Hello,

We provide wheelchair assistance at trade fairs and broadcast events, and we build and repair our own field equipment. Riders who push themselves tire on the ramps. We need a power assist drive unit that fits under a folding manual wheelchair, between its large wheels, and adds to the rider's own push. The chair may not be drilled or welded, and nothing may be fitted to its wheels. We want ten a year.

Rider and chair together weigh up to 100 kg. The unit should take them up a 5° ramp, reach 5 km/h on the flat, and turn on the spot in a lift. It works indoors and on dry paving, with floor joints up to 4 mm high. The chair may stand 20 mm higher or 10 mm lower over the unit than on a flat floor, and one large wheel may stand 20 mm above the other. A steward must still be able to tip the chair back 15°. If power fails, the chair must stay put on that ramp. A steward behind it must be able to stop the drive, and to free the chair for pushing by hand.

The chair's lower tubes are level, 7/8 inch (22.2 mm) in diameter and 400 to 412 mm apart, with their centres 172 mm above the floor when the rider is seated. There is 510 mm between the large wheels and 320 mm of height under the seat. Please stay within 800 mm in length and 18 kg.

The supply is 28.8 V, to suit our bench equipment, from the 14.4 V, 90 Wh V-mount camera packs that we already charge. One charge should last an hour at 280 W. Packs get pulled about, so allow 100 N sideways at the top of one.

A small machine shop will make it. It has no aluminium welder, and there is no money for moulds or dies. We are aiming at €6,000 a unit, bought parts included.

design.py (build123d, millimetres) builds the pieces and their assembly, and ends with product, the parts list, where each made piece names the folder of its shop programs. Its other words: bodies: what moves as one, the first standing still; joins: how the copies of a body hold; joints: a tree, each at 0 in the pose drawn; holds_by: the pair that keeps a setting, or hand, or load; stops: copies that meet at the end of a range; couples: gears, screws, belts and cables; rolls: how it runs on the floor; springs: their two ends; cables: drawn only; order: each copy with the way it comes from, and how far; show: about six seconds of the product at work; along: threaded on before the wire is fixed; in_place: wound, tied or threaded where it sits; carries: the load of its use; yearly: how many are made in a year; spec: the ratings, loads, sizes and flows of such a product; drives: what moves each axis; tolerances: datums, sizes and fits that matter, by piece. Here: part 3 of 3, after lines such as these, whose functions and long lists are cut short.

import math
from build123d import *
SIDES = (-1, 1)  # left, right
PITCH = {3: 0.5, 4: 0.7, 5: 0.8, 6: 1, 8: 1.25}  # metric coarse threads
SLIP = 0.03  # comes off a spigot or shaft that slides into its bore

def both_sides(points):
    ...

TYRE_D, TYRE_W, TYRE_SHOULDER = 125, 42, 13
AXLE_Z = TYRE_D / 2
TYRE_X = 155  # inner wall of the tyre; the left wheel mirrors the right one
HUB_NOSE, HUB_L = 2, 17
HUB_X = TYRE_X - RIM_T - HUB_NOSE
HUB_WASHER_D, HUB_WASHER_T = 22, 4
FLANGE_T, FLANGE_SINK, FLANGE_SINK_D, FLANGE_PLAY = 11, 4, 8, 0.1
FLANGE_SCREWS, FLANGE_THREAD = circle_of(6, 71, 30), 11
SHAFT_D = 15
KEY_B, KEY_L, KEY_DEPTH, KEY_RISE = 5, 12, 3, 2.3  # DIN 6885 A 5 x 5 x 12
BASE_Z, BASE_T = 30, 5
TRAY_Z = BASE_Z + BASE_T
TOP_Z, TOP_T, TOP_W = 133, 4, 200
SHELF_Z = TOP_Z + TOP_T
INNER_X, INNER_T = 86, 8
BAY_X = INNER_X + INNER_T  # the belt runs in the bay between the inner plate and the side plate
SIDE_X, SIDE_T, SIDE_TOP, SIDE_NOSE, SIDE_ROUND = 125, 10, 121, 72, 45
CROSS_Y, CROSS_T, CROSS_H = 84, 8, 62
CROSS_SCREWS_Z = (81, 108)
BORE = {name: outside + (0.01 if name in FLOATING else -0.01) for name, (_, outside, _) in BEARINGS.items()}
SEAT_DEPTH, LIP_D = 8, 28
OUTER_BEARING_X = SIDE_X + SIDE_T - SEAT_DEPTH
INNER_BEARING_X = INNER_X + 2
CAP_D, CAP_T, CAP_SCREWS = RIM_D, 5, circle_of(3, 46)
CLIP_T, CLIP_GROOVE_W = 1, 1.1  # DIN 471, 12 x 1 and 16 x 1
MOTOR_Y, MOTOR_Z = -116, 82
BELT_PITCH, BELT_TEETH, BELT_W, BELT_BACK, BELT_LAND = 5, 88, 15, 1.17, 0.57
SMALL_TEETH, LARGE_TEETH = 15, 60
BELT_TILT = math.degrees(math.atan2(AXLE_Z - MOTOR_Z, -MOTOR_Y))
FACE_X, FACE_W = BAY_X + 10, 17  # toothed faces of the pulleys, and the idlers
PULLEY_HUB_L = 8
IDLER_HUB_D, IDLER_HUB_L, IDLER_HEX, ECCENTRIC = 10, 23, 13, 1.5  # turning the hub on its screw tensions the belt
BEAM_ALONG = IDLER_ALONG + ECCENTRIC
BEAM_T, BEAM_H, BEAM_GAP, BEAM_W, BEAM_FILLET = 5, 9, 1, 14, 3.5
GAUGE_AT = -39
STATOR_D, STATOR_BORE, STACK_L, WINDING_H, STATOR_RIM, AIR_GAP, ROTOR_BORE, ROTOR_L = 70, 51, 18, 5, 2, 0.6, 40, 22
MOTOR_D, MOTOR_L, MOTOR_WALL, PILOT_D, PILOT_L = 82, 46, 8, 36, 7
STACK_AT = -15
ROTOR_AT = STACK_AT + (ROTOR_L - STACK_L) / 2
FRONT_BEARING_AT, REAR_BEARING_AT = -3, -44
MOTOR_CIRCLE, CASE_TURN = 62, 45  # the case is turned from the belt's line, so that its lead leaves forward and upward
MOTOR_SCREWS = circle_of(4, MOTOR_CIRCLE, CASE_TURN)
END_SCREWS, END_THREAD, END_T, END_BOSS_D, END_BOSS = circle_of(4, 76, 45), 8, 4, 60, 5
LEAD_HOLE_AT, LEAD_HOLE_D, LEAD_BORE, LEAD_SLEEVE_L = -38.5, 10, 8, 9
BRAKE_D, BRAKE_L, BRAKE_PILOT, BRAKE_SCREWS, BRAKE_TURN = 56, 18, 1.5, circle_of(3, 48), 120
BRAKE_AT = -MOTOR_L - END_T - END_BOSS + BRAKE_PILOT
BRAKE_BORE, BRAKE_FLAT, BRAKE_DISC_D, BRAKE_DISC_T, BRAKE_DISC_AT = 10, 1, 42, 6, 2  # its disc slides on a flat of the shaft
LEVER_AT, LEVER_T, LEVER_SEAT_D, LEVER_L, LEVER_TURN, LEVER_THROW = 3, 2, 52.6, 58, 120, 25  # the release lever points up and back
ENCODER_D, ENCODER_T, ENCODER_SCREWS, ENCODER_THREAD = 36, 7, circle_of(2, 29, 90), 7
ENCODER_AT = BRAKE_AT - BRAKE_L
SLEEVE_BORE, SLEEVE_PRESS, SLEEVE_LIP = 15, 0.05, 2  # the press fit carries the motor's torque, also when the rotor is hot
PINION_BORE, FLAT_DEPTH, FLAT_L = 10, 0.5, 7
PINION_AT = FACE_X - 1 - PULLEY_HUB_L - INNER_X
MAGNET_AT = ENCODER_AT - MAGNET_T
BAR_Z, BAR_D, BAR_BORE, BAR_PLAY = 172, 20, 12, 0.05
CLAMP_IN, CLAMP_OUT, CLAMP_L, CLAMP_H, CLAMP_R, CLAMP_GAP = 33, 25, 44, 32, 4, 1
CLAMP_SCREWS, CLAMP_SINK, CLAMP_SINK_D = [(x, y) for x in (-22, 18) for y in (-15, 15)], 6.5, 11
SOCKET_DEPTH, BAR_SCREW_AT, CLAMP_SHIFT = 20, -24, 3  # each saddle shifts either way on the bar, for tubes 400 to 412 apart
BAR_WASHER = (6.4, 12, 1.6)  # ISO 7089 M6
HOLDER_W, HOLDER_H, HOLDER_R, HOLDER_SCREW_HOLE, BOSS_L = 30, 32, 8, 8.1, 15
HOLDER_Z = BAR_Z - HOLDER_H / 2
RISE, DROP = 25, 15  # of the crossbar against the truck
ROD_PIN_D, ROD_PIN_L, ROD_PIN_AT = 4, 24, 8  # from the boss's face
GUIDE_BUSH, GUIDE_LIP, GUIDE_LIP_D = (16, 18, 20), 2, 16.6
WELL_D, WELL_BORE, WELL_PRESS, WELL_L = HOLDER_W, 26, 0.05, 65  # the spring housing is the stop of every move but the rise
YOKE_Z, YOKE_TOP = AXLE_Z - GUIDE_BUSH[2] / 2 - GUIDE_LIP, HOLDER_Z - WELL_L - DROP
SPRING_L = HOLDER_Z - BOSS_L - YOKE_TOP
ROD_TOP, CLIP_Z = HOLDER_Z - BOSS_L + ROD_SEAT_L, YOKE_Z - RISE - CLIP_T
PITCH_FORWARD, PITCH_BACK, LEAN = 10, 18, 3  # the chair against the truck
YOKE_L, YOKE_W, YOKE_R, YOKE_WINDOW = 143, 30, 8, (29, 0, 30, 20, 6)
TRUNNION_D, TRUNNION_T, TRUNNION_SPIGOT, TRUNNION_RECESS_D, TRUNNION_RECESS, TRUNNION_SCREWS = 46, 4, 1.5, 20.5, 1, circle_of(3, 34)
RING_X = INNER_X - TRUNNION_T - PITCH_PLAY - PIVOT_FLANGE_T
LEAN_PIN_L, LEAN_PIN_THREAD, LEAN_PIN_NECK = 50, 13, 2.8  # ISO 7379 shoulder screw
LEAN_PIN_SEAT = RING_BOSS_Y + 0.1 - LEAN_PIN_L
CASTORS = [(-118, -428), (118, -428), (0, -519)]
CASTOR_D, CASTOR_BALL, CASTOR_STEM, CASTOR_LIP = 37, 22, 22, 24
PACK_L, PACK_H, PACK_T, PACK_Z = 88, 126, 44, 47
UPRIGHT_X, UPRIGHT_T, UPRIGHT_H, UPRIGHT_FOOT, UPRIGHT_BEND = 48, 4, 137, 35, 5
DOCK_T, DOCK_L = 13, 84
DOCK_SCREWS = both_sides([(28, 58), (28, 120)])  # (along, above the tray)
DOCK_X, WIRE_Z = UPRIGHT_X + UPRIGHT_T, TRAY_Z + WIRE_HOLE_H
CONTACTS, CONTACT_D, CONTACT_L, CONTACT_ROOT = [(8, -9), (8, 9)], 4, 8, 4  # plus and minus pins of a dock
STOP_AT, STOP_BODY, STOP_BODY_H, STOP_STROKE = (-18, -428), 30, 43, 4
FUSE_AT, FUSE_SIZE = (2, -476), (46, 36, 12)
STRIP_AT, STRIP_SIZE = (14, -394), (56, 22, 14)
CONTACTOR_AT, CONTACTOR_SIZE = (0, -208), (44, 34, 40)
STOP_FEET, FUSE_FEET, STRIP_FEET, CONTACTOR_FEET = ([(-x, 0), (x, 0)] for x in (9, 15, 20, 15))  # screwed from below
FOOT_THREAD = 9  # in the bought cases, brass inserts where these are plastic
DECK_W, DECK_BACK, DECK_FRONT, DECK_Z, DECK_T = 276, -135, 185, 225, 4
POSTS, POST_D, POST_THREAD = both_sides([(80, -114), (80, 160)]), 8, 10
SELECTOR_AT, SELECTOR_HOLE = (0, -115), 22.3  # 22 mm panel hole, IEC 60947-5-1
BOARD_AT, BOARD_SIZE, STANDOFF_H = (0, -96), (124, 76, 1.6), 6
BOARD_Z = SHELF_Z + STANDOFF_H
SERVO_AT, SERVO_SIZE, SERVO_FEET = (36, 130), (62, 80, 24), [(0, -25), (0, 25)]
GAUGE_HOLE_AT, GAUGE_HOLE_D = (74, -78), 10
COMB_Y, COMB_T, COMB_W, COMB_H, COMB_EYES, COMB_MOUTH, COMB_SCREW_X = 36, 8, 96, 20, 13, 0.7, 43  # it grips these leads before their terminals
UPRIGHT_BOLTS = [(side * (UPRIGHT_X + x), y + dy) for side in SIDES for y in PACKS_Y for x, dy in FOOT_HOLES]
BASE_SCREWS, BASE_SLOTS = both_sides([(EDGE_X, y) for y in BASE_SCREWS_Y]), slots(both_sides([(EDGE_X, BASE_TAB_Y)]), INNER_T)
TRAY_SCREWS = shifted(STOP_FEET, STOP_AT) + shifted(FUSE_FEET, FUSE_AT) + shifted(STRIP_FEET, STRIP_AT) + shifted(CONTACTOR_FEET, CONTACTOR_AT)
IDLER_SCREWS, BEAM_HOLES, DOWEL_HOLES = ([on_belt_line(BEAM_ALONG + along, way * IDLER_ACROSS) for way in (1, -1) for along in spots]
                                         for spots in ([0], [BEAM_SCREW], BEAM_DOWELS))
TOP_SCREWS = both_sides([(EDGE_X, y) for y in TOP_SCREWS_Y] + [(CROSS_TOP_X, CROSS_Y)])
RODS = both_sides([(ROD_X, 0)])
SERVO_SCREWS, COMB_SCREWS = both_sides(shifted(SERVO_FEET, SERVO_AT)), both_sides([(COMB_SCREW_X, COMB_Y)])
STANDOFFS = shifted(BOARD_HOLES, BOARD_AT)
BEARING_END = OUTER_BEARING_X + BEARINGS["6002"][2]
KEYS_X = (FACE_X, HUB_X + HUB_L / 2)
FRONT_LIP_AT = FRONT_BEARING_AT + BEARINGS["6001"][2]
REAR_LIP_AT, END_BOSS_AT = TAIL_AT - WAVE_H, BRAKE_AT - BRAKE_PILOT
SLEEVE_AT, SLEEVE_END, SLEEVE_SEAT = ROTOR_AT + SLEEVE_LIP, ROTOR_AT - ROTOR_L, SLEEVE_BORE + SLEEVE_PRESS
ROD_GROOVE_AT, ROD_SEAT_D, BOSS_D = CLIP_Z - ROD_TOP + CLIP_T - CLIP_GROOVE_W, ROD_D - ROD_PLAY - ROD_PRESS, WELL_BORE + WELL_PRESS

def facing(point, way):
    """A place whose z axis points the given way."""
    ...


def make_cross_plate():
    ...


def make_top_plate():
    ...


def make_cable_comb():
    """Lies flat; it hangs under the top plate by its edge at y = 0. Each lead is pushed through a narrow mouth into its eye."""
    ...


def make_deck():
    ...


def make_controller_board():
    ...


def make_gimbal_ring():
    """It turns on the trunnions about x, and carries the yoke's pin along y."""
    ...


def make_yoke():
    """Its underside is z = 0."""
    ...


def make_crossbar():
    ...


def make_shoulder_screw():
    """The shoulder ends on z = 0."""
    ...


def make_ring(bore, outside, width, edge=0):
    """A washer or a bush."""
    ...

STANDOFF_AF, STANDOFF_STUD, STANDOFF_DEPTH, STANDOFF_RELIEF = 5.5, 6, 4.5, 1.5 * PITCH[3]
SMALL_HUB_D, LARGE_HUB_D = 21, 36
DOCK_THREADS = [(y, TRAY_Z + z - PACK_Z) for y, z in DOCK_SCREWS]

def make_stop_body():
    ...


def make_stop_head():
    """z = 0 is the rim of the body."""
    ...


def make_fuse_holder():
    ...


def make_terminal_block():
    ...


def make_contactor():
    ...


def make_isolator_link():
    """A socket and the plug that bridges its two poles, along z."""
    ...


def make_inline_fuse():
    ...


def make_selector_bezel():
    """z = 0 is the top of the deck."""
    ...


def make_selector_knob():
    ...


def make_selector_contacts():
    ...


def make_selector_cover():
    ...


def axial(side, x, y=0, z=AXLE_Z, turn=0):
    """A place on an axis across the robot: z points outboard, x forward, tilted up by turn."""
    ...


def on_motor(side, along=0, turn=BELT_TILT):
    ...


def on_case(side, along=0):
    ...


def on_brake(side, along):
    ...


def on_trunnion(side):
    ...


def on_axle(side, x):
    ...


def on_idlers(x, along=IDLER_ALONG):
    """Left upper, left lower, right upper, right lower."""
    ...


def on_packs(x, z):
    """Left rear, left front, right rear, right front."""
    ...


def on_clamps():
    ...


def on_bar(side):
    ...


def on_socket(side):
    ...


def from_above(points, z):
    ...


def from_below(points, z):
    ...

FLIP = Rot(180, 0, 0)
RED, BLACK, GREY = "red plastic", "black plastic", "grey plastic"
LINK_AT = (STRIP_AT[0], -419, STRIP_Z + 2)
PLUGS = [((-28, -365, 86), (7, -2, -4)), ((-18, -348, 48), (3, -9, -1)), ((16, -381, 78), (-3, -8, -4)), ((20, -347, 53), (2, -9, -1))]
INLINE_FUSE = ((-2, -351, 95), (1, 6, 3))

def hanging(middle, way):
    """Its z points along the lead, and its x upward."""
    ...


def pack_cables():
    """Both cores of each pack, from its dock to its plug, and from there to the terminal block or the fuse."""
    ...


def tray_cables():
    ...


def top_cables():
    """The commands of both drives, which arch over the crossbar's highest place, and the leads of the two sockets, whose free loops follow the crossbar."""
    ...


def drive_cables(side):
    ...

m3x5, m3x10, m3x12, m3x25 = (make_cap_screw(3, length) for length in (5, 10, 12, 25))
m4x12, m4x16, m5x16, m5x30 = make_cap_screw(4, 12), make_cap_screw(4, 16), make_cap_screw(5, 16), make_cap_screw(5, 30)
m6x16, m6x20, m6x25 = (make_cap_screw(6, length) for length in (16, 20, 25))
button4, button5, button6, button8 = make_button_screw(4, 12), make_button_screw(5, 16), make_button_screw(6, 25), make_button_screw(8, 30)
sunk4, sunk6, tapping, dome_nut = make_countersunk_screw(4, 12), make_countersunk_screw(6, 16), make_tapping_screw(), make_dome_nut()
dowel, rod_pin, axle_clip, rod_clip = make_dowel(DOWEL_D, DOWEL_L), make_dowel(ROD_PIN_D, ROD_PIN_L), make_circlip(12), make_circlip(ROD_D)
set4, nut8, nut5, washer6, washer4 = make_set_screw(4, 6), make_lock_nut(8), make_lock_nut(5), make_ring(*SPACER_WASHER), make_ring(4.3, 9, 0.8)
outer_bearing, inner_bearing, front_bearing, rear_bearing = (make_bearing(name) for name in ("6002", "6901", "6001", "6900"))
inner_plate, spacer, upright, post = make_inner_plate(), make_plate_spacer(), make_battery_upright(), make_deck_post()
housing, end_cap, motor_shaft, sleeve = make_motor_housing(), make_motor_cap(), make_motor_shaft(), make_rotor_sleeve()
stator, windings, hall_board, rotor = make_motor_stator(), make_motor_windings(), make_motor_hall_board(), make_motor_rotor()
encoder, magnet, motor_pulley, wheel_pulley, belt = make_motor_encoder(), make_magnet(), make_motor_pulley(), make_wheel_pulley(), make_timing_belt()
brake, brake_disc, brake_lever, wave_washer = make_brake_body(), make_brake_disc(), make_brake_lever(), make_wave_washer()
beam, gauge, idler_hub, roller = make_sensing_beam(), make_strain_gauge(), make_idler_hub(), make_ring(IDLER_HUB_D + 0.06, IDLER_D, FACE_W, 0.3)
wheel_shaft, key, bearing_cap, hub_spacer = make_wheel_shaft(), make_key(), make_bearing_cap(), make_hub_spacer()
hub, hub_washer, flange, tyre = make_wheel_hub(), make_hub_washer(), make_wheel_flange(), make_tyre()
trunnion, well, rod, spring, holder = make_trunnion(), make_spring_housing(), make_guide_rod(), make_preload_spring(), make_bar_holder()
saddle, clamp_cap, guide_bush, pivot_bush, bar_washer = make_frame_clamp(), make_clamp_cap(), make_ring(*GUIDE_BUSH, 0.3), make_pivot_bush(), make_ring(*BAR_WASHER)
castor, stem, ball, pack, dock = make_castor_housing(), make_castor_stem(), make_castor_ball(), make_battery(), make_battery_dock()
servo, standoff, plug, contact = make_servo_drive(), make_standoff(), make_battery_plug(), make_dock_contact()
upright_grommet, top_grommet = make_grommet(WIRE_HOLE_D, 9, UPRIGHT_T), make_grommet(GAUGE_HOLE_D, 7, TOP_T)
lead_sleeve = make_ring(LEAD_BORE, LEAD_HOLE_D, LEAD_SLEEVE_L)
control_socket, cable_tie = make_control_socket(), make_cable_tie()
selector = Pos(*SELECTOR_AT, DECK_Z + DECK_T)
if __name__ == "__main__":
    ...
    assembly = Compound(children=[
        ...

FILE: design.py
        Location(Plane.XZ.offset(-CROSS_Y - CROSS_T / 2)) * make_cross_plate(),  # Cross plate-1
        *[axial(s, BAY_X, CROSS_Y, z) * m4x16 for s in SIDES for z in CROSS_SCREWS_Z],  # Cross plate screw
        *[place * m4x12 for place in from_below(BASE_SCREWS, BASE_Z)],  # Base screw
        Pos(0, 0, TOP_Z) * make_top_plate(),  # Top plate-1
        *[place * m4x12 for place in from_above(TOP_SCREWS, SHELF_Z)],  # Top plate screw
        *[place * top_grommet for place in from_above(both_sides([GAUGE_HOLE_AT]), SHELF_Z)],  # Top plate grommet
        Pos(0, COMB_Y + COMB_T / 2, TOP_Z) * Rot(90, 0, 0) * make_cable_comb(),  # Cable comb-1
        *[place * tapping for place in from_above(COMB_SCREWS, SHELF_Z)],  # Comb screw

        *[on_case(s) * housing for s in SIDES],  # Motor housing
        *[on_case(s, INNER_T) * Pos(*p) * m4x16 for s in SIDES for p in MOTOR_SCREWS],  # Motor screw
        *[on_case(s, STACK_AT) * stator for s in SIDES],  # Motor stator
        *[on_case(s, STACK_AT) * windings for s in SIDES],  # Motor windings
        *[on_case(s, STACK_AT) * hall_board for s in SIDES],  # Motor Hall board
        *[on_motor(s, ROTOR_AT) * rotor for s in SIDES],  # Motor rotor
        *[on_motor(s) * sleeve for s in SIDES],  # Rotor sleeve
        *[on_motor(s) * motor_shaft for s in SIDES],  # Motor shaft
        *[on_motor(s, FRONT_BEARING_AT) * front_bearing[0] for s in SIDES],  # Motor front bearing inner ring
        *[on_motor(s, FRONT_BEARING_AT) * front_bearing[1] for s in SIDES],  # Motor front bearing outer ring
        *[on_motor(s, REAR_BEARING_AT) * FLIP * rear_bearing[0] for s in SIDES],  # Motor rear bearing inner ring
        *[on_motor(s, REAR_BEARING_AT) * FLIP * rear_bearing[1] for s in SIDES],  # Motor rear bearing outer ring
        *[on_motor(s, REAR_LIP_AT) * wave_washer for s in SIDES],  # Motor wave washer
        *[on_case(s) * end_cap for s in SIDES],  # Motor cap
        *[on_case(s, -MOTOR_L - END_T) * Pos(*p) * FLIP * m3x10 for s in SIDES for p in END_SCREWS],  # Motor cap screw
        *[on_case(s, LEAD_HOLE_AT) * facing((STATOR_D / 2, 0, 0), (1, 0, 0)) * lead_sleeve for s in SIDES],  # Motor grommet
        *[on_brake(s, BRAKE_AT) * brake for s in SIDES],  # Brake body
        *[on_motor(s, BRAKE_AT - BRAKE_DISC_AT - 0.1) * brake_disc for s in SIDES],  # Brake disc
        *[on_motor(s, BRAKE_AT - LEVER_AT, LEVER_TURN) * brake_lever for s in SIDES],  # Brake lever
        *[on_brake(s, ENCODER_AT) * Pos(*p) * FLIP * m3x25 for s in SIDES for p in BRAKE_SCREWS],  # Brake screw, thread lock
        *[on_motor(s, MAGNET_AT) * magnet for s in SIDES],  # Encoder magnet
        *[on_brake(s, ENCODER_AT) * encoder for s in SIDES],  # Motor encoder
        *[on_brake(s, ENCODER_AT - ENCODER_T) * Pos(*p) * FLIP * m3x12 for s in SIDES for p in ENCODER_SCREWS],  # Encoder screw
        *[on_motor(s, FACE_X - INNER_X) * motor_pulley for s in SIDES],  # Motor pulley
        *[on_motor(s, PINION_AT + PULLEY_HUB_L / 2) * facing((PINION_BORE / 2 - FLAT_DEPTH + 6, 0, 0), (1, 0, 0)) * set4 for s in SIDES],  # Motor pulley set screw, thread lock
        *[on_motor(s, FACE_X - INNER_X + (FACE_W - BELT_W) / 2) * belt for s in SIDES],  # Timing belt
        *[place * beam for place in on_idlers(BAY_X, BEAM_ALONG)],  # Sensing beam
        *[axial(s, INNER_X, *p) * dowel for s in SIDES for p in DOWEL_HOLES],  # Beam dowel
        *[axial(s, BAY_X + BEAM_H, *p) * m5x16 for s in SIDES for p in BEAM_HOLES],  # Beam screw, thread lock
        *[place * Pos(GAUGE_AT, way * BEAM_T / 2) * Rot(-90 * way, 0, 0) * gauge for place in on_idlers(BAY_X + (BEAM_H + BEAM_GAP) / 2, BEAM_ALONG) for way in SIDES],  # Strain gauge
        *[place * idler_hub for place in on_idlers(BAY_X + BEAM_H)],  # Idler hub
        *[place * m5x30 for place in on_idlers(BAY_X + BEAM_H + IDLER_HUB_L, BEAM_ALONG)],  # Idler screw, thread lock
        *[place * roller for place in on_idlers(FACE_X)],  # Idler roller

        *[on_axle(s, 0) * wheel_shaft for s in SIDES],  # Wheel shaft
        *[on_axle(s, x) * Pos(SHAFT_D / 2 - KEY_DEPTH, 0, 0) * Rot(0, 90, 0) * key for s in SIDES for x in KEYS_X],  # Key
        *[on_axle(s, FACE_X) * wheel_pulley for s in SIDES],  # Wheel pulley
        *[on_axle(s, FACE_X - PULLEY_HUB_L / 2) * facing((-(SHAFT_D - SLIP) / 2 - 6, 0, 0), (-1, 0, 0)) * set4 for s in SIDES],  # Wheel pulley set screw, thread lock
        *[on_axle(s, INNER_BEARING_X) * inner_bearing[0] for s in SIDES],  # Inboard bearing inner ring
        *[on_axle(s, INNER_BEARING_X) * inner_bearing[1] for s in SIDES],  # Inboard bearing outer ring
        *[on_axle(s, INNER_BEARING_X - CLIP_T) * axle_clip for s in SIDES],  # Axle circlip
        *[on_axle(s, OUTER_BEARING_X) * outer_bearing[0] for s in SIDES],  # Wheel bearing inner ring
        *[on_axle(s, OUTER_BEARING_X) * outer_bearing[1] for s in SIDES],  # Wheel bearing outer ring
        *[axial(s, SIDE_X + SIDE_T) * bearing_cap for s in SIDES],  # Bearing cap
        *[axial(s, SIDE_X + SIDE_T + CAP_T) * Pos(*p) * sunk4 for s in SIDES for p in CAP_SCREWS],  # Bearing cap screw
        *[on_axle(s, BEARING_END) * hub_spacer for s in SIDES],  # Hub spacer
        *[on_axle(s, HUB_X) * hub for s in SIDES],  # Wheel hub
        *[on_axle(s, HUB_X + HUB_L) * hub_washer for s in SIDES],  # Hub washer
        *[on_axle(s, HUB_X + HUB_L + HUB_WASHER_T) * m6x16 for s in SIDES],  # Hub screw, thread lock
        *[on_axle(s, TYRE_X) * tyre for s in SIDES],  # Tyre
        *[on_axle(s, TYRE_X + TYRE_W) * flange for s in SIDES],  # Wheel flange

        *[on_axle(s, TYRE_X + TYRE_W + FLANGE_T - FLANGE_SINK) * Pos(*p) * m4x16 for s in SIDES for p in FLANGE_SCREWS],  # Flange screw, thread lock

        *[on_trunnion(s) * trunnion for s in SIDES],  # Trunnion
        *[on_trunnion(s) * Pos(*p, TRUNNION_T) * sunk4 for s in SIDES for p in TRUNNION_SCREWS],  # Trunnion screw, thread lock
        Pos(0, 0, AXLE_Z) * make_gimbal_ring(),  # Gimbal ring-1
        *[axial(s, RING_X) * pivot_bush for s in SIDES],  # Pitch bush
        Pos(0, 0, YOKE_Z) * make_yoke(),  # Yoke-1
        *[facing((0, way * YOKE_W / 2, AXLE_Z), (0, way, 0)) * pivot_bush for way in SIDES],  # Lean bush
        facing((0, LEAN_PIN_SEAT, AXLE_Z), (0, 1, 0)) * make_shoulder_screw(),  # Lean pin, thread lock-1
        *[place * guide_bush for place in from_above(RODS, YOKE_Z + GUIDE_LIP)],  # Guide bush
        *[place * spring for place in from_above(RODS, YOKE_TOP)],  # Preload spring
        *[place * rod for place in from_above(RODS, ROD_TOP)],  # Guide rod
        *[place * rod_clip for place in from_above(RODS, CLIP_Z)],  # Rod circlip
        *[facing((x, -ROD_PIN_L / 2, HOLDER_Z - BOSS_L + ROD_PIN_AT), (0, 1, 0)) * rod_pin for x, _ in RODS],  # Rod pin
        *[place * well for place in from_above(RODS, HOLDER_Z)],  # Spring housing
        *[place * holder for place in from_above(RODS, BAR_Z)],  # Bar holder
        Pos(0, 0, BAR_Z) * make_crossbar(),  # Crossbar-1
        *[facing((x, -HOLDER_W / 2, BAR_Z), (0, -1, 0)) * button8 for x, _ in RODS],  # Holder screw, thread lock
        *[place * saddle for place in on_clamps()],  # Frame clamp
        *[place * Pos(BAR_SCREW_AT, 0, -CLAMP_H / 2) * FLIP * bar_washer for place in on_clamps()],  # Crossbar washer
        *[place * Pos(BAR_SCREW_AT, 0, -CLAMP_H / 2 - BAR_WASHER[2]) * FLIP * button6 for place in on_clamps()],  # Crossbar screw, thread lock
        *[place * clamp_cap for place in on_clamps()],  # Clamp cap
        *[place * Pos(*p, CLAMP_H / 2 - CLAMP_SINK) * m6x25 for place in on_clamps() for p in CLAMP_SCREWS],  # Clamp screw
        on_socket(-1) * control_socket,  # Stop socket-1
        on_socket(1) * control_socket,  # Hand control socket-1
        *[on_bar(s) * cable_tie for s in SIDES],  # Cable tie

        *[place * castor for place in from_above(CASTORS, BASE_Z)],  # Castor housing
        *[place * stem for place in from_above(CASTORS, BASE_Z)],  # Castor stem
        *[place * ball for place in from_above(CASTORS, CASTOR_BALL / 2)],  # Castor ball
        *[place * nut8 for place in from_above(CASTORS, TRAY_Z)],  # Castor nut
        *[place * upright for place in on_packs(UPRIGHT_X, TRAY_Z)],  # Battery upright
        *[place * button5 for place in from_above(UPRIGHT_BOLTS, TRAY_Z + UPRIGHT_T)],  # Upright screw
        *[place * nut5 for place in from_below(UPRIGHT_BOLTS, BASE_Z)],  # Upright nut
        *[place * dock for place in on_packs(DOCK_X + DOCK_T, PACK_Z)],  # Battery dock
        *[place * Pos(*p) * contact for place in on_packs(DOCK_X + DOCK_T, PACK_Z) for p in CONTACTS],  # Dock contact
        *[place * facing((0, 0, 0), (-1, 0, 0)) * upright_grommet for place in on_packs(UPRIGHT_X, WIRE_Z)],  # Upright grommet
        *[place * facing((0, y, z), (-1, 0, 0)) * button4 for place in on_packs(UPRIGHT_X, TRAY_Z) for y, z in DOCK_SCREWS],  # Dock screw
        *[place * pack for place in on_packs(DOCK_X + DOCK_T, PACK_Z)],  # Battery
        *[Location(hanging(*place)) * plug for place in PLUGS],  # Battery plug
        Location(hanging(*INLINE_FUSE)) * make_inline_fuse(),  # Control fuse-1
        Pos(*LINK_AT) * Rot(90, 0, 0) * make_isolator_link(),  # Isolator link-1
        Pos(*STOP_AT, TRAY_Z) * make_stop_body(),  # Emergency stop body-1
        Pos(*STOP_AT, TRAY_Z + STOP_BODY_H) * make_stop_head(),  # Emergency stop head-1
        Pos(*FUSE_AT, TRAY_Z) * make_fuse_holder(),  # Main fuse-1
        Pos(*STRIP_AT, TRAY_Z) * make_terminal_block(),  # Terminal block-1
        Pos(*CONTACTOR_AT, TRAY_Z) * make_contactor(),  # Contactor-1
        *[place * button4 for place in from_below(TRAY_SCREWS, BASE_Z)],  # Tray screw

        *[place * servo for place in from_above(both_sides([SERVO_AT]), SHELF_Z)],  # Servo drive
        *[place * button4 for place in from_below(SERVO_SCREWS, TOP_Z)],  # Servo drive screw
        *[place * standoff for place in from_above(STANDOFFS, SHELF_Z)],  # Standoff
        Pos(*BOARD_AT, BOARD_Z) * make_controller_board(),  # Controller board-1
        *[place * m3x5 for place in from_above(STANDOFFS, BOARD_Z + BOARD_SIZE[2])],  # Board screw
        *[place * post for place in from_above(POSTS, SHELF_Z)],  # Deck post
        *[place * m4x12 for place in from_below(POSTS, TOP_Z)],  # Post screw
        Pos(0, 0, DECK_Z) * make_deck(),  # Deck-1
        *[place * washer4 for place in from_above(POSTS, DECK_Z + DECK_T)],  # Deck washer
        *[place * dome_nut for place in from_above(POSTS, DECK_Z + DECK_T + 0.8)],  # Deck nut
        selector * make_selector_bezel(),  # Main switch bezel-1
        selector * make_selector_knob(),  # Main switch knob-1
        selector * Pos(0, 0, -DECK_T) * FLIP * make_ring(22, 30, 12, 0.5),  # Main switch nut-1
        selector * make_selector_contacts(),  # Main switch contacts-1
        selector * make_selector_cover(),  # Main switch cover-1
    ])


# ---- The product

def copies(name, first, last=None):
    return [f"{name}-{k}" for k in range(first, (last or first) + 1)]


def share(name, k, count=1):
    """The k-th lot of count copies: k is 1 on the left and 2 on the right."""
    return copies(name, (k - 1) * count + 1, k * count)


def each(k, *names):
    return [f"{name}-{k}" for name in names]


def put(names, way=None, travel=30):
    return {"put": names, "from": way, "travel": travel} if way else {"put": names}


def slanting(turn):
    """Forward, tilted up by the angle."""
    return [0, math.cos(math.radians(turn)), math.sin(math.radians(turn))]


def made(name, material, finish, **more):
    return {name: {"folder": name.lower().replace(" ", "_"), "material": material, "finish": finish, **more}}


def bought(what, *names, **more):
    return {name: {"bought": what, **more} for name in names}


def screws(what, *names):
    return bought(what, *names, finish="zinc steel")


def thread(male, d, start, end, pitch=None):
    return {"male": male, "d": d, "pitch": pitch or PITCH[d], "from": list(start), "to": list(end)}


def band(name, d, start, end, size, y=0):
    return {name: {"features": [{"at": [d / 2, y, (start + end) / 2], "size": size}]}}


def feet(points):
    return [thread(False, 4, (x, y, 0), (x, y, FOOT_THREAD)) for x, y in points]


ALLOY, BRIGHT, BLACKED = "aluminium 6061-T6", "aluminium", "black anodised"
MOTOR = "frameless brushless torque motor 70 x 18, bore 40, 1.25 N m, 28.8 V 140 W, Hall sensors"
BRAKE = "slim spring-applied brake 1.3 N m, 24 V 9 W, 56 x 18, bore 10 with flat, with release lever"
IDLER = "smooth belt idler 20 x 17 with ball bearings, on an eccentric hub for an M5 screw"
CASTOR = "ball castor with stem 22, M8 x 22, plastic housing, 20 kg"
DOCK = "V-mount battery dock with latch and contacts"
STOP = "emergency stop button, 37 mm head, twist release, 1 NC, 10 A, base mounting"
SELECTOR = "panel selector switch 22 mm, 2 positions, maintained, 1 NO, 10 A"
X, Y, Z = [1, 0, 0], [0, 1, 0], [0, 0, 1]
BACK, BELOW, LEFT = [0, -1, 0], [0, 0, -1], [-1, 0, 0]
HANDS = {1: "left", 2: "right"}
IDLERS = dict(zip(range(1, 5), ("left upper idler", "left lower idler", "right upper idler", "right lower idler")))
BALLS = {1: "left castor", 2: "right castor", 3: "tail castor"}
# The motor gives 1.25 N m, and 2.5 N m at the drive's current limit, through the belt at 96 per cent.
RATED_TORQUE, PEAK_TORQUE = (0.96 * torque * LARGE_TEETH / SMALL_TEETH for torque in (1.25, 2.5))
# Both tyres together push with 154 N rated; 115 kg of chair, rider and unit ask 120 N on a slope of 5 degrees.
# Springs and weight put about 345 N on them, of which thrust moves 0.15 of itself to the castors: at a friction of 0.58 they grip to 184 N,
# and to 123 N with the crossbar fully risen. The tail stays down under 300 N of braking. Without power the two brakes hold 166 N.
WHEEL_SPEED = 1530  # degrees a second, for 6 km/h


def drive_side(k):
    """The steps that build one motor and belt stage on their two plates. The side plate goes on, and comes off for a new belt, with the axle and both its bearings."""
    out, back, hand = (LEFT, X, "left") if k == 1 else (X, LEFT, "right")
    beams = [{"group": f"beam {n}", "steps": [put([f"Sensing beam-{n}"]), put(each(n, "Idler hub", "Idler roller"), out), put(each(n, "Idler screw, thread lock"), out),
                                              *[put([gauge], [0, -way * math.sin(math.radians(BELT_TILT)), way * math.cos(math.radians(BELT_TILT))], 10)
                                                for gauge, way in zip(share("Strain gauge", n, 2), (1, -1) if k == 1 else (-1, 1))]]} for n in (2 * k - 1, 2 * k)]
    return [
        {"group": f"{hand} rotor shaft", "steps": [put(each(k, "Motor shaft")), put(each(k, "Rotor sleeve"), back, 70),
                                                   put(each(k, "Motor rear bearing inner ring", "Motor rear bearing outer ring"), back, 40), put(each(k, "Encoder magnet"), back, 10)]},
        {"group": f"{hand} motor cap", "steps": [put(each(k, "Motor cap")), put(each(k, "Motor wave washer"), out, 15)]},
        {"group": f"{hand} motor", "steps": [
            # The front bearing is pressed in by its outer ring, and its inner ring is backed through the lip while the shaft goes in
            put(each(k, "Motor housing")), put(each(k, "Motor front bearing inner ring", "Motor front bearing outer ring"), back, 60), put([f"@{hand} rotor shaft"], back, 90),
            put(each(k, "Motor stator", "Motor windings", "Motor Hall board", "Motor rotor"), back, 70), put(each(k, "Motor grommet"), slanting(BELT_TILT + CASE_TURN), 15),
            put([f"@{hand} motor cap"], back, 40), put(share("Motor cap screw", k, 4), back),
            put(each(k, "Brake body", "Brake disc", "Brake lever"), back), put(share("Brake screw, thread lock", k, 3), back),
            put(each(k, "Motor encoder"), back), put(share("Encoder screw", k, 2), back),
            put(each(k, "Motor pulley"), out, 35), put(each(k, "Motor pulley set screw, thread lock"), slanting(BELT_TILT), 15)]},
        {"group": f"{hand} axle", "steps": [
            put(each(k, "Wheel shaft")), put(share("Key", k, 2)[:1], slanting(BELT_TILT), 10), put(each(k, "Wheel pulley"), back, 45),
            put(each(k, "Wheel pulley set screw, thread lock"), slanting(BELT_TILT + 180), 20),
            put(each(k, "Inboard bearing inner ring", "Inboard bearing outer ring"), back), put(each(k, "Axle circlip"), back, 10)]},
        {"group": f"{hand} side plate", "steps": [
            put([f"Side plate {hand}-1"]), put(each(k, "Wheel bearing inner ring", "Wheel bearing outer ring"), out), put(each(k, "Bearing cap"), out),
            put(share("Bearing cap screw", k, 3), out), put([f"@{hand} axle"], back, 50)]},
        *beams,
        {"group": f"{hand} drive side", "steps": [
            put(each(k, "Inner plate")), put(share("Beam dowel", k, 4), out), put(each(k, "Trunnion"), back), put(share("Trunnion screw, thread lock", k, 3), back),
            put([f"Belt guard {hand}-1"], out), put(share("Guard screw", k, 2), back), put([f"@{hand} motor"], back, 45), put(share("Motor screw", k, 4), out, 45),
            {"put": each(k, "Timing belt"), "in_place": "wound"},  # the endless belt is slipped slack over the motor's pulley, and the wheel's pulley slides into its loop
            *[put([f"@{beam['group']}"], out, 40) for beam in beams], put(share("Beam screw, thread lock", k, 2), out, 40),
            put(share("Plate spacer", k, 3), out, 40), put(share("Spacer washer", k, 3), back), put(share("Spacer screw", k, 3), back),
            put([f"@{hand} side plate"], out, 55), put(share("Side plate screw", k, 3), out)]}]


def wheel(k):
    out = LEFT if k == 1 else X
    return [put(each(k, "Hub spacer"), out), put(share("Key", k, 2)[1:], slanting(BELT_TILT), 10), put(each(k, "Wheel hub"), out), put(each(k, "Hub washer"), out, 50),
            put(each(k, "Hub screw, thread lock"), out, 60), put(each(k, "Tyre"), out, 50), put(each(k, "Wheel flange"), out), put(share("Flange screw, thread lock", k, 6), out)]


def sprung_rod(k):
    return {"group": f"rod {k}", "steps": [put(each(k, "Bar holder")), put(each(k, "Guide rod"), BELOW), put(each(k, "Rod pin"), BACK),
                                           put(each(k, "Spring housing"), BELOW, 140), put(each(k, "Preload spring"), BELOW, 130)]}


def battery_mount(k):
    inward = X if k < 3 else LEFT
    return {"group": f"battery mount {k}", "steps": [put(each(k, "Battery dock") + share("Dock contact", k, 2)), put(each(k, "Battery upright"), inward, 40),
                                                     put(share("Dock screw", k, 4), inward), put(each(k, "Upright grommet"), inward, 15)]}


product = {
    "name": "Wheelchair power assist drive unit",
    "yearly": 10,
    "pieces": {
        **made("Base plate", ALLOY, BRIGHT), **made("Battery upright", "aluminium 5052-H32", "#66646c anodised"),
        **made("Inner plate", ALLOY, BLACKED), **made("Side plate left", ALLOY, BRIGHT), **made("Side plate right", ALLOY, BRIGHT),
        **made("Plate spacer", ALLOY, BRIGHT), **made("Rear plate", ALLOY, BLACKED), **made("Cross plate", ALLOY, BRIGHT), **made("Top plate", ALLOY, BRIGHT),
        **made("Deck", "acrylic", "clear"), **made("Deck post", ALLOY, BRIGHT), **made("Controller board", "FR4", "green"),
        **made("Motor housing", ALLOY, BLACKED), **made("Motor cap", ALLOY, BLACKED), **made("Motor shaft", "steel C45", "blackened steel"),
        **made("Rotor sleeve", ALLOY, BRIGHT), **made("Sensing beam", "alloy steel 42CrMo4", "blackened steel"), **made("Wheel shaft", "steel C45", "blackened steel"),
        **made("Bearing cap", ALLOY, BRIGHT), **made("Hub spacer", ALLOY, BRIGHT), **made("Wheel hub", ALLOY, BRIGHT), **made("Wheel flange", ALLOY, BRIGHT),
        **made("Hub washer", "stainless steel 303", "stainless steel"),
        **made("Spring housing", ALLOY, BRIGHT), **made("Preload spring", "spring steel", "steel"), **made("Guide rod", "stainless steel 303", "stainless steel"),
        **made("Bar holder", ALLOY, BRIGHT), **made("Crossbar", "structural steel S355", "blackened steel"), **made("Frame clamp", ALLOY, BLACKED), **made("Clamp cap", ALLOY, BLACKED),
        **made("Trunnion", "stainless steel 303", "stainless steel"), **made("Gimbal ring", ALLOY, BRIGHT), **made("Yoke", ALLOY, BRIGHT),
        **made("Belt guard left", "PETG", BLACK), **made("Belt guard right", "PETG", BLACK), **made("Cable comb", "PETG", BLACK),

        **bought(MOTOR, "Motor stator", material="laminated silicon steel", finish="steel", grams=161),
        **bought(MOTOR, "Motor windings", material="copper, potted", finish="copper", grams=110),
        **bought(MOTOR, "Motor Hall board", material="glass-epoxy board", finish="green", grams=3),
        **bought(MOTOR, "Motor rotor", material="steel ring with neodymium magnets", finish="nickel", grams=112),
        **bought(BRAKE, "Brake body", material="steel", finish="zinc steel", grams=170,
                 threads=[thread(False, 3, (x, y, -BRAKE_L), (x, y, ENCODER_THREAD - BRAKE_L)) for x, y in ENCODER_SCREWS]),
        **bought(BRAKE, "Brake disc", material="steel hub, aluminium disc with linings", finish=BLACK, grams=18),
        **bought(BRAKE, "Brake lever", material="steel", finish="zinc steel", grams=14),
        **bought("wave spring washer for bearing 608, 21.6 x 17.8 x 0.3, 30 N", "Motor wave washer", material="spring steel", finish="steel", grams=0.277, flexible=True),
        **bought("on-axis magnetic encoder 36 mm, 12 bit, 5 V", "Motor encoder", material="ABS", finish=BLACK, grams=10),
        **bought("encoder disc magnet 6 x 3, diametrically magnetised, N35SH", "Encoder magnet", material="neodymium magnet", finish="nickel", grams=0.64),
        **bought("timing pulley HTD 5M, 15 teeth, 15 mm belt, bore 10", "Motor pulley", material=ALLOY, finish=BRIGHT, grams=20,
                 threads=[thread(False, 4, (PINION_BORE / 2, 0, -1 - PULLEY_HUB_L / 2), (SMALL_HUB_D / 2, 0, -1 - PULLEY_HUB_L / 2))]),
        **bought("timing pulley HTD 5M, 60 teeth, 15 mm belt, bore 15, keyway, webbed", "Wheel pulley", material=ALLOY, finish=BLACKED, grams=155,
                 threads=[thread(False, 4, (-SHAFT_D / 2, 0, -PULLEY_HUB_L / 2), (-LARGE_HUB_D / 2, 0, -PULLEY_HUB_L / 2))]),
        **bought("timing belt HTD 5M, 5 mm pitch, 15 wide, endless, 440 long, 88 teeth", "Timing belt", material="rubber", finish="black rubber", grams=22, flexible=True),
        **bought(IDLER, "Idler hub", material="steel", finish="steel", grams=13),
        **bought(IDLER, "Idler roller", material=ALLOY, finish=BRIGHT, grams=14),
        **bought("foil strain gauge 350 ohm", "Strain gauge", material="polyimide", finish="orange plastic", grams=0.1),
        **bought("solid rubber tyre 125 x 42, stretch fit on a 78 mm rim", "Tyre", material="rubber", finish="black rubber", grams=330),
        **bought(CASTOR, "Castor housing", material="PA6", finish="#a07a2c plastic", grams=24),
        **bought(CASTOR, "Castor stem", material="steel", finish="zinc steel", grams=13, threads=[thread(True, 8, (0, 0, 0), (0, 0, CASTOR_STEM))]),
        **bought(CASTOR, "Castor ball", material="steel", finish="steel", grams=44),
        **bought("BEARING 6002", "Wheel bearing inner ring", "Wheel bearing outer ring"),
        **bought("BEARING 6901", "Inboard bearing inner ring", "Inboard bearing outer ring"),
        **bought("BEARING 6001", "Motor front bearing inner ring", "Motor front bearing outer ring"),
        **bought("BEARING 6900", "Motor rear bearing inner ring", "Motor rear bearing outer ring"),
        **bought("wrapped composite bush 16 x 18 x 20", "Guide bush", material="steel, bronze and PTFE", finish="bronze", grams=8),
        **bought("flanged composite bush 10 x 12 x 9, flange 18", "Pitch bush", "Lean bush", material="steel, bronze and PTFE", finish="bronze", grams=3.4),
        **bought("shoulder screw 10 x 50, M8, ISO 7379, 12.9", "Lean pin, thread lock", material="alloy steel 12.9", finish="blackened steel", grams=45.1,
                 threads=[thread(True, 8, (0, 0, -LEAN_PIN_NECK), (0, 0, -LEAN_PIN_THREAD))]),
        **bought("shaft circlip DIN 471 12 x 1", "Axle circlip", material="spring steel", finish="blackened steel", grams=0.5, flexible=True),
        **bought("shaft circlip DIN 471 16 x 1", "Rod circlip", material="spring steel", finish="blackened steel", grams=0.8, flexible=True),
        **bought("parallel key DIN6885 A 5 x 5 x 12, steel C45", "Key", material="steel C45", finish="steel", grams=2),

        **bought("V-mount lithium-ion battery pack 14.4 V 6.3 Ah 90 Wh, with protection circuit and thermistor, rated for two in series", "Battery", material="ABS", finish=BLACK, grams=600),
        **bought(DOCK, "Dock contact", material="brass", finish="brass", grams=1.2),
        **bought(DOCK, "Battery dock", material="ABS", finish=BLACK, grams=80,
                 threads=[thread(False, 4, (-DOCK_T, y, z), (FOOT_THREAD - DOCK_T, y, z)) for y, z in DOCK_THREADS]),
        **bought("rubber grommet for a 12 mm hole, 12 x 9, 4 mm panel", "Upright grommet", material="rubber", finish="black rubber", grams=0.8, flexible=True),
        **bought("rubber grommet for a 10 mm hole, 10 x 7, 4 mm panel", "Top plate grommet", material="rubber", finish="black rubber", grams=0.7, flexible=True),
        **bought("rubber cable sleeve 10 x 8 x 9", "Motor grommet", material="rubber", finish="black rubber", grams=0.3, flexible=True),
        **bought("keyed 2-pole plug and socket 20 A, for 2.5 mm2", "Battery plug", material="PA6", finish="#efe9d6 plastic", grams=5),
        **bought("XT60 socket with loop plug 30 A", "Isolator link", material="PA6", finish="yellow plastic", grams=8),
        **bought("in-line fuse holder with 2 A fuse 5 x 20", "Control fuse", material="PA6", finish=GREY, grams=5),
        **bought("in-line socket M8, 4-pole, for a hand control", "Hand control socket", material="PA6", finish=BLACK, grams=8),
        **bought("in-line socket M8, 3-pole, for the chair's stop buttons", "Stop socket", material="PA6", finish=RED, grams=8),
        **bought("cable tie 3.6 x 140, nylon, 180 N", "Cable tie", material="PA66", finish=BLACK, grams=0.7, flexible=True),
        **bought(STOP, "Emergency stop body", material="PA6", finish=BLACK, grams=36, threads=feet(STOP_FEET)),
        **bought(STOP, "Emergency stop head", material="PA6", finish="#e8431c plastic", grams=14),
        **bought("twin fuse holder with two 15 A 58 V blade fuses", "Main fuse", material="PA6", finish="#7a1f33 plastic", grams=30, threads=feet(FUSE_FEET)),
        **bought("terminal block 4-pole 40 A", "Terminal block", material="PA6", finish=BLACK, grams=35, threads=feet(STRIP_FEET)),
        **bought("2-pole DC contactor 60 V 30 A, coil 24 to 36 V 3 W", "Contactor", material="PA6", finish=BLACK, grams=95, threads=feet(CONTACTOR_FEET)),
        **bought("brushless servo drive 10 to 50 V, 10 A, 20 A peak, speed loop, encoder output, with braking clamp", "Servo drive", material="aluminium", finish=BLACKED, grams=140, threads=feet(SERVO_FEET)),
        **bought(SELECTOR, "Main switch bezel", material="zinc", finish="chrome", grams=22, threads=[thread(True, 22, (0, 0, -2), (0, 0, -18), 1.5)]),
        **bought(SELECTOR, "Main switch knob", material="PC", finish="#13894a plastic", grams=7),
        **bought(SELECTOR, "Main switch nut", material="PA6", finish=BLACK, grams=4, threads=[thread(False, 22, (0, 0, 0), (0, 0, 12), 1.5)]),
        **bought(SELECTOR, "Main switch contacts", material="PA6", finish="#1c3fb0 plastic", grams=14),
        **bought("clip-on terminal cover for a 22 mm switch", "Main switch cover", material="PA6", finish=BLACK, grams=8),

        **screws("ISO4762 M3x5", "Board screw"), **screws("ISO4762 M3x10", "Motor cap screw"), **screws("ISO4762 M3x12", "Encoder screw"),
        **screws("ISO4762 M3x25", "Brake screw, thread lock"), **screws("ISO4762 M4x12", "Base screw", "Top plate screw", "Post screw"),
        **screws("ISO4762 M4x16", "Cross plate screw", "Motor screw", "Flange screw, thread lock"), **screws("ISO4762 M5x16", "Beam screw, thread lock"),
        **screws("ISO4762 M5x30", "Idler screw, thread lock"), **screws("ISO4762 M6x16", "Hub screw, thread lock"),
        **screws("TAPPING 3.5x16", "Guard screw", "Comb screw"), **bought("ISO2338 4x14", "Beam dowel"), **bought("ISO2338 4x24", "Rod pin"),
        **screws("ISO4762 M6x20", "Spacer screw"), **bought("ISO4762 M6x25", "Clamp screw"),
        **screws("ISO7380 M4x12", "Dock screw", "Tray screw", "Servo drive screw"), **screws("ISO7380 M5x16", "Upright screw"),
        **screws("ISO7380 M6x25", "Crossbar screw, thread lock"), **screws("ISO7380 M8x30", "Holder screw, thread lock"),
        **screws("ISO10642 M4x12", "Bearing cap screw", "Rear plate screw", "Trunnion screw, thread lock"), **screws("ISO10642 M6x16", "Side plate screw"),
        **bought("ISO4026 M4x6", "Motor pulley set screw, thread lock", "Wheel pulley set screw, thread lock"),
        **screws("DIN1587 M4", "Deck nut"),
        **screws("ISO7040 M8", "Castor nut"), **screws("ISO7040 M5", "Upright nut"), **screws("ISO7089 M6", "Crossbar washer"), **bought("NYLON M4", "Deck washer"),
        **bought("heavy washer DIN 7349 M6, 6.4 x 17 x 3", "Spacer washer", material="steel", finish="zinc steel", grams=4.6),
        **bought("male-female hexagon standoff M3 x 6 + 6, 5.5 across flats, brass", "Standoff", material="brass", finish="brass", grams=1.41,
                 threads=[thread(True, 3, (0, 0, -STANDOFF_RELIEF), (0, 0, -STANDOFF_STUD)), thread(False, 3, (0, 0, STANDOFF_H), (0, 0, STANDOFF_H - STANDOFF_DEPTH))]),
    },
    "bodies": {
        "chassis": ["Base plate-1"],
        **{f"{hand} wheel": each(k, "Wheel shaft", "Wheel pulley", "Wheel pulley set screw, thread lock", "Inboard bearing inner ring", "Axle circlip", "Wheel bearing inner ring",
                                 "Hub spacer", "Wheel hub", "Hub washer", "Hub screw, thread lock", "Tyre", "Wheel flange") + share("Key", k, 2) + share("Flange screw, thread lock", k, 6)
           for k, hand in HANDS.items()},
        **{f"{hand} rotor": each(k, "Motor shaft", "Rotor sleeve", "Motor rotor", "Motor front bearing inner ring", "Motor rear bearing inner ring", "Brake disc", "Encoder magnet",
                                 "Motor pulley", "Motor pulley set screw, thread lock") for k, hand in HANDS.items()},
        **{name: each(k, "Idler roller") for k, name in IDLERS.items()},
        **{name: each(k, "Castor ball") for k, name in BALLS.items()},
        **{f"{hand} brake lever": each(k, "Brake lever") for k, hand in HANDS.items()},
        "ring": each(1, "Gimbal ring", "Lean pin, thread lock") + copies("Pitch bush", 1, 2),
        "yoke": ["Yoke-1"] + copies("Lean bush", 1, 2) + copies("Guide bush", 1, 2),
        "hitch": each(1, "Crossbar", "Stop socket", "Hand control socket") + copies("Cable tie", 1, 2) + copies("Clamp screw", 1, 8)
                 + [name for k in HANDS for name in each(k, "Guide rod", "Rod circlip", "Rod pin", "Spring housing", "Bar holder", "Holder screw, thread lock",
                                                         "Frame clamp", "Clamp cap", "Crossbar washer", "Crossbar screw, thread lock")],
        "stop head": ["Emergency stop head-1"],
        "switch knob": ["Main switch knob-1"],
    },
    "joins": [
        *[[*each(k, a, b), how] for k in HANDS for a, b, how in (
            ("Motor stator", "Motor housing", "glue"), ("Motor rotor", "Rotor sleeve", "glue"), ("Rotor sleeve", "Motor shaft", "press"), ("Encoder magnet", "Motor shaft", "glue"),
            ("Motor front bearing inner ring", "Motor shaft", "press"), ("Motor rear bearing inner ring", "Motor shaft", "press"),
            ("Motor front bearing outer ring", "Motor housing", "press"), ("Motor grommet", "Motor housing", "press"),
            ("Inboard bearing inner ring", "Wheel shaft", "press"), ("Wheel bearing inner ring", "Wheel shaft", "press"),
            ("Axle circlip", "Wheel shaft", "snap"), ("Rod circlip", "Guide rod", "snap"),
            ("Tyre", "Wheel hub", "press"),  # it is stretched over the drum
            ("Guide rod", "Bar holder", "press"), ("Rod pin", "Bar holder", "press"), ("Spring housing", "Bar holder", "press"))],
        *[[f"Wheel bearing outer ring-{k}", f"Side plate {hand}-1", "press"] for k, hand in HANDS.items()],
        *[[f"{bush}-{k}", seat, "press"] for k in HANDS for bush, seat in (("Pitch bush", "Gimbal ring-1"), ("Lean bush", "Yoke-1"), ("Guide bush", "Yoke-1"))],
        ["Cable tie-1", "Crossbar-1", "tie"], ["Cable tie-1", "Stop socket-1", "tie"],
        ["Cable tie-2", "Crossbar-1", "tie"], ["Cable tie-2", "Hand control socket-1", "tie"],
        *[[dowel, f"Inner plate-{k}", "press"] for k in HANDS for dowel in share("Beam dowel", k, 4)],
        *[[gauge, f"Sensing beam-{k}", "glue"] for k in IDLERS for gauge in share("Strain gauge", k, 2)],
        *[[*each(k, "Battery", "Battery dock"), "snap"] for k in range(1, 5)],  # a sprung latch with a release button, inside the dock
        *[[*each(k, "Upright grommet", "Battery upright"), "snap"] for k in range(1, 5)],
        *[[f"Top plate grommet-{k}", "Top plate-1", "snap"] for k in HANDS],
        ["Main switch cover-1", "Main switch contacts-1", "snap"],
    ],
    # The press fits' bands, on the sizes as drawn; JS7 on a bearing's seat is M7 on its nominal size
    "tolerances": {
        **band("Rotor sleeve", SLEEVE_BORE, SLEEVE_END, SLEEVE_AT, "H7"), **band("Motor shaft", SLEEVE_SEAT, SLEEVE_END, SLEEVE_AT, "js6"),
        **band("Spring housing", WELL_BORE, -BOSS_L, 0, "H7"), **band("Bar holder", BOSS_D, -HOLDER_H / 2 - BOSS_L, -HOLDER_H / 2, "js8"),
        **band("Motor housing", BORE["6001"], FRONT_BEARING_AT, FRONT_LIP_AT, "JS7"),
        **band("Side plate left", BORE["6002"], -SIDE_T, SEAT_DEPTH - SIDE_T, "JS7", AXLE_Z), **band("Side plate right", BORE["6002"], SIDE_T - SEAT_DEPTH, SIDE_T, "JS7", AXLE_Z),
    },
    "joints": [
        *[{"name": f"{hand} wheel", "type": "hinge", "on": "chassis", "moves": f"{hand} wheel", "at": [side * (TYRE_X + TYRE_W / 2), 0, AXLE_Z], "axis": LEFT}
          for side, hand in zip(SIDES, HANDS.values())],
        *[{"name": f"{hand} rotor", "type": "hinge", "on": "chassis", "moves": f"{hand} rotor", "at": [side * INNER_X, MOTOR_Y, MOTOR_Z], "axis": LEFT}
          for side, hand in zip(SIDES, HANDS.values())],
        *[{"name": name, "type": "hinge", "on": "chassis", "moves": name, "at": list(place.position), "axis": LEFT} for name, place in zip(IDLERS.values(), on_idlers(FACE_X + FACE_W / 2))],
        *[{"name": name, "type": "hinge", "on": "chassis", "moves": name, "at": [*at, CASTOR_BALL / 2], "axis": LEFT} for name, at in zip(BALLS.values(), CASTORS)],
        # The chair sets the next three joints: it holds the clamps against the springs, and the unit follows the floor. Off the chair the rods rise and tilt to their stops
        {"name": "pitch", "type": "hinge", "on": "chassis", "moves": "ring", "at": [0, 0, AXLE_Z], "axis": X, "range": [-PITCH_FORWARD, PITCH_BACK], "holds_by": "load"},
        {"name": "lean", "type": "hinge", "on": "ring", "moves": "yoke", "at": [0, 0, AXLE_Z], "axis": Y, "range": [-LEAN, LEAN], "holds_by": "load"},
        {"name": "suspension", "type": "slide", "on": "yoke", "moves": "hitch", "at": [0, 0, AXLE_Z], "axis": Z, "range": [-DROP, RISE], "holds_by": "load"},
        # A lever's cam lifts the brake's plate, so that the chair can be pushed without power; it rests in a detent at each end
        *[{"name": f"{hand} brake release", "type": "hinge", "on": "chassis", "moves": f"{hand} brake lever", "at": [side * (INNER_X + BRAKE_AT - LEVER_AT), MOTOR_Y, MOTOR_Z],
           "axis": X, "range": [0, LEVER_THROW], "holds_by": each(k, "Brake lever", "Brake body")} for side, (k, hand) in zip(SIDES, HANDS.items())],
        {"name": "stop button", "type": "slide", "on": "chassis", "moves": "stop head", "at": [*STOP_AT, TRAY_Z + STOP_BODY_H], "axis": BELOW, "range": [0, STOP_STROKE],
         "holds_by": ["Emergency stop head-1", "Emergency stop body-1"]},
        {"name": "main switch", "type": "hinge", "on": "chassis", "moves": "switch knob", "at": [*SELECTOR_AT, DECK_Z + DECK_T], "axis": Z, "range": [0, 90],
         "holds_by": ["Main switch knob-1", "Main switch bezel-1"]},
    ],
    "stops": [
        {"joint": "suspension", "at": -DROP, "between": ["Spring housing-2", "Yoke-1"]}, {"joint": "suspension", "at": RISE, "between": ["Rod circlip-2", "Yoke-1"]},
        *[{"joint": "pitch", "at": angle, "between": ["Spring housing-2", "Top plate-1"]} for angle in (-PITCH_FORWARD, PITCH_BACK)],
        *[{"joint": "lean", "at": side * LEAN, "between": [f"Spring housing-{k}", "Top plate-1"]} for side, k in zip(SIDES, HANDS)],
    ],
    "couples": [{"follows": f"{hand} rotor", "drive": f"{hand} wheel", "between": each(k, "Motor pulley", "Wheel pulley"), "belt": f"Timing belt-{k}"} for k, hand in HANDS.items()]
               # The idlers run on the belt's back, so they turn against the pulleys; the belt itself isn't crossed
               + [{"follows": IDLERS[n], "drive": f"{hand} wheel", "between": [f"Idler roller-{n}", f"Wheel pulley-{k}"], "belt": f"Timing belt-{k}", "crossed": True}
                  for k, hand in HANDS.items() for n in (2 * k - 1, 2 * k)],
    "springs": [{"copy": f"Preload spring-{k}", "from": ["yoke", [x, y, YOKE_TOP]], "to": ["hitch", [x, y, YOKE_TOP + SPRING_L]]} for k, (x, y) in zip(HANDS, RODS)],
    "drives": [{"joint": f"{hand} wheel", "by": each(k, "Motor stator", "Motor rotor"), "rated": RATED_TORQUE, "peak": PEAK_TORQUE, "speed": WHEEL_SPEED, "brake": True}
               for k, hand in HANDS.items()],
    "rolls": {"along": Y, "wheels": [[f"{hand} wheel", f"Tyre-{k}"] for k, hand in HANDS.items()] + [[name, f"Castor ball-{k}"] for k, name in BALLS.items()]},
    "carries": [{"on": ["Frame clamp-1", "Frame clamp-2"], "newtons": 246}],  # the chair's share, through the preload springs

    # Supply rails
    #   28.8 V, 7 A rated and 14 A peak, twice: the two packs of a side in series -> 15 A fuse -> a pole of the contactor -> that side's servo drive.
    #     The two strings share their minus alone, so neither can charge the other. Every core of these rails is 2.5 mm2.
    #   The yellow link lies in that common minus, between the terminal block's second and third pole: pulled out, it isolates all the packs.
    #   28.8 V, 1 A: the left fuse's output -> 2 A in-line fuse -> green main switch -> controller board (J1), back to the third pole.
    #   5 V, 0.2 A and 3.3 V: the board's converters, for the controller module, the amplifiers, the gauges, the accelerometer and a hand control.
    # Loads and inputs
    #   Each motor: its servo drive (10 A, 20 A peak), by one cable with three phases of 1.5 mm2 and the Hall sensors; its encoder by a cable of its own.
    #   Each servo drive: signed speed command and enable from the board; ready and both encoder channels back to it (J8, J9).
    #   Each sensing beam: a half bridge to its amplifier on the board (J4 to J7).
    #   The rider's push: mass times the accelerometer's reading (U7), which holds the slope too, less the thrust that the beams measure; the speed command follows it,
    #     and a grip on the handrims slows the chair in the same way. A joystick on the chair can take over through the four-pole socket on the crossbar (J12).
    #   Contactor coil (J3) and both brake coils (J10, J11, pulsed down to 24 V to open and 12 V to stay open): the board's switched outputs, in series with the closed contacts of the tray's stop button (J2) and the chair's two (J13),
    #     so that any button, the main switch or a flat pack cuts both drives and lets both brakes close.
    "cables": pack_cables() + tray_cables() + top_cables() + drive_cables(-1) + drive_cables(1),
    "order": [
        *drive_side(1), *drive_side(2), *[sprung_rod(k) for k in HANDS], *[battery_mount(k) for k in range(1, 5)],
        {"group": "yoke", "steps": [put(["Yoke-1"]), put(copies("Guide bush", 1, 2), Z), put(["Lean bush-1"], BACK), put(["Lean bush-2"], Y)]},
        {"group": "gimbal", "steps": [
            put(["Gimbal ring-1"]), put(["Pitch bush-1"], LEFT), put(["Pitch bush-2"], X), put(["@yoke"], Z), put(["Lean pin, thread lock-1"], Y, 70),
            *[put([f"@rod {k}"], Z, 70) for k in HANDS], put(copies("Rod circlip", 1, 2), BELOW, 10)]},
        {"group": "top", "steps": [
            put(["Top plate-1"]), put(copies("Top plate grommet", 1, 2), Z, 15), put(["Cable comb-1"], BELOW), put(copies("Comb screw", 1, 2), Z),
            put(copies("Servo drive", 1, 2), Z), put(copies("Servo drive screw", 1, 4), BELOW), put(copies("Standoff", 1, 4), Z),
            put(["Controller board-1"], Z), put(copies("Board screw", 1, 4), Z), put(copies("Deck post", 1, 4), Z), put(copies("Post screw", 1, 4), BELOW)]},
        {"group": "truck", "steps": [
            put(["@left drive side"]), put(["Cross plate-1"], X), put(copies("Cross plate screw", 1, 2), LEFT), put(["@gimbal"], X), put(["@right drive side"], X),
            put(copies("Cross plate screw", 3, 4), X), put(["Rear plate-1"], BACK), put(copies("Rear plate screw", 1, 4), BACK),
            put(["@top"], Z, 110), put(copies("Top plate screw", 1, 10), Z),
            put(["Crossbar-1"], X, 290), put(copies("Holder screw, thread lock", 1, 2), BACK, 35), put(copies("Frame clamp", 1, 2), BELOW, 20),
            put(copies("Crossbar washer", 1, 2), BELOW, 10), put(copies("Crossbar screw, thread lock", 1, 2), BELOW), *wheel(1), *wheel(2)]},
        {"group": "deck", "steps": [put(["Deck-1"]), put(each(1, "Main switch bezel", "Main switch knob"), Z), put(["Main switch nut-1"], BELOW),
                                    put(["Main switch contacts-1"], BELOW), put(["Main switch cover-1"], BELOW)]},
        put(["Base plate-1"]), *[put(each(k, "Castor housing", "Castor stem", "Castor ball"), BELOW) for k in BALLS], put(copies("Castor nut", 1, 3), Z),
        put(["@truck"], Z, 60), put(copies("Base screw", 1, 4), BELOW),
        put(each(1, "Emergency stop body", "Emergency stop head"), Z), put(each(1, "Main fuse", "Terminal block", "Contactor"), Z), put(copies("Tray screw", 1, 8), BELOW),
        *[put([f"@battery mount {k}"], Z, 150) for k in range(1, 5)], put(copies("Upright screw", 1, 8), Z), put(copies("Upright nut", 1, 8), BELOW),
        *[put([name], Z, 140) for name in ("Battery plug-2", "Battery plug-4", "Battery plug-1", "Battery plug-3", "Control fuse-1", "Isolator link-1")],
        put(each(1, "Stop socket", "Hand control socket"), BACK), *[{"put": [tie], "in_place": "tied"} for tie in copies("Cable tie", 1, 2)],
        # The empty chair's tubes are laid into the saddles before the caps go on; its rider's weight then loads the springs
        put(copies("Clamp cap", 1, 2), Z), put(copies("Clamp screw", 1, 8), Z),
        put(["@deck"], Z, 60), put(copies("Deck washer", 1, 4), Z), put(copies("Deck nut", 1, 4), Z), put(copies("Battery", 1, 4), Z, 130),
    ],
    "show": [
        {"move": {"main switch": 90}, "seconds": 0.4},
        {"move": {"roll": 500}, "seconds": 1.5},
        {"move": {"suspension": RISE, "lean": LEAN}, "seconds": 0.6},
        {"move": {"suspension": -DROP / 2, "lean": -LEAN}, "seconds": 0.7},
        {"move": {"suspension": 0, "lean": 0, "pitch": PITCH_BACK}, "seconds": 0.6},
        {"move": {"pitch": -PITCH_FORWARD}, "seconds": 0.7},
        {"move": {"pitch": 0}, "seconds": 0.3},
        {"move": {"roll": 0}, "seconds": 1.5},
        {"move": {"stop button": STOP_STROKE}, "seconds": 0.3},
    ],
    "spec": {"grams": 16000, "volts": 28.8, "watts": 280, "run_hours": 1,
             "loads": [{"joint": f"{hand} wheel", "newton_metres": PEAK_TORQUE} for hand in HANDS.values()]},
}
